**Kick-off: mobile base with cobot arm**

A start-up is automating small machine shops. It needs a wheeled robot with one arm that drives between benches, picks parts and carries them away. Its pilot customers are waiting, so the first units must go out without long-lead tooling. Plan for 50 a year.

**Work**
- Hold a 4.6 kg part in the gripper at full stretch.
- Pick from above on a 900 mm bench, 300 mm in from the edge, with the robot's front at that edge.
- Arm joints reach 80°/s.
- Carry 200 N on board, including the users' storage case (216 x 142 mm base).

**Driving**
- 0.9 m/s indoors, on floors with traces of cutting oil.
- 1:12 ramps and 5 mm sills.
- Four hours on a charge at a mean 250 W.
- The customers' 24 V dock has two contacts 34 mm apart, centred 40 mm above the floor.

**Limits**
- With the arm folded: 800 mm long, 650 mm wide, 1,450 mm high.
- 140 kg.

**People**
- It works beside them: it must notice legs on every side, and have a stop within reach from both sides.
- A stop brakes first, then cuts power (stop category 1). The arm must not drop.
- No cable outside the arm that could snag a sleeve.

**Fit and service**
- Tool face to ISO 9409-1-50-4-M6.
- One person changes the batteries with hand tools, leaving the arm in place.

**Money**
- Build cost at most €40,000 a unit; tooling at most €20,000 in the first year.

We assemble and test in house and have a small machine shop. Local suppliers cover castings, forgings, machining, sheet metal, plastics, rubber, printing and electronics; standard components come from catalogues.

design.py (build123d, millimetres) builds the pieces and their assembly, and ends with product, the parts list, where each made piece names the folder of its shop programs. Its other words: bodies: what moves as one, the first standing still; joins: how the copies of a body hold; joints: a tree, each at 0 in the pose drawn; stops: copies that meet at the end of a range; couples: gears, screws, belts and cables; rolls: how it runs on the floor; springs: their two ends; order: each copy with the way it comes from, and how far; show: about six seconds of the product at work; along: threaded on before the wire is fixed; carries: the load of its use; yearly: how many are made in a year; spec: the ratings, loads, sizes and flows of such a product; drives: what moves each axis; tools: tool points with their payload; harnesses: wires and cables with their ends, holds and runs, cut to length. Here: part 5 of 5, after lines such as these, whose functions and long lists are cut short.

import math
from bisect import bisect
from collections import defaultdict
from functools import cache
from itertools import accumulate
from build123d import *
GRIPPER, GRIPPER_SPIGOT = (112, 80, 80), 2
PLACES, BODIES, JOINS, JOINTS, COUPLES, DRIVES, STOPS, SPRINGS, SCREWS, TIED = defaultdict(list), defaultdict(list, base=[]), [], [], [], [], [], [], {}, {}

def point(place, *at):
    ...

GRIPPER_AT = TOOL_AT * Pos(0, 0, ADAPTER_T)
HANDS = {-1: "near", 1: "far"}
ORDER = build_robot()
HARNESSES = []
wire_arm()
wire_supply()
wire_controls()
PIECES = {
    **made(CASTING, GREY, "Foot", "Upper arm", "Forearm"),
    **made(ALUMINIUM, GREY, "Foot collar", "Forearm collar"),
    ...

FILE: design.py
product = {
    "name": "Mobile manipulator with six-axis ball-module arm",
    "yearly": 50,
    "pieces": PIECES,
    "bodies": dict(BODIES),
    "joins": JOINS,
    "joints": JOINTS,
    "stops": STOPS,
    "couples": COUPLES,
    "springs": SPRINGS,
    "drives": DRIVES,  # with the full payload held out level, axes 2, 3 and 5 carry 92, 43 and 12.6 N m; each brake lies between that and its gear's peak
    "tools": [{"on": "Gripper-1", "at": point(GRIPPER_AT, 0, 0, GRIPPER[2] + 45), "payload_kg": 4.6}],  # 6 kg with the gripper
    "rolls": {"along": [1, 0, 0], "wheels": [[f"{hand} wheel", f"Tread-{k}"] for k, hand in enumerate(HANDS.values(), 1)] + [[f"castor wheel {k}", f"Castor tyre-{k}"] for k in range(1, 5)]},
    "harnesses": HARNESSES,
    "order": ORDER,
    "carries": [{"on": ["Top deck-1"], "newtons": 200}],
    "show": [
        {"move": {"roll": 350}, "seconds": 1.2},
        {"move": {"axis 1": 170, "axis 2": 25, "axis 3": -50, "axis 5": 25, "axis 6": 90}, "seconds": 2},
        {"move": {"jaw 1": 24, "jaw 2": 24}, "seconds": 0.4},
        {"move": {"axis 1": 70, "axis 2": -20, "axis 3": -45, "axis 4": 70, "axis 5": 30, "axis 6": 0}, "seconds": 1.2},
        {"move": {"axis 1": -45, "axis 2": -28, "axis 3": 10, "axis 4": 0, "axis 5": 18, "axis 6": 45}, "seconds": 1.4},
        {"move": {"jaw 1": 0, "jaw 2": 0}, "seconds": 0.4},
    ],
    # The mass is an estimate: arm 19 kg, gripper 1.4, lower tier 70 and upper tier 22.
    "spec": {"grams": 112000, "volts": 24, "watts": 250, "run_hours": 4, "size": [712, 560, 1300], "mates": [["Tool flange-1", "PCD 50"]]},
}
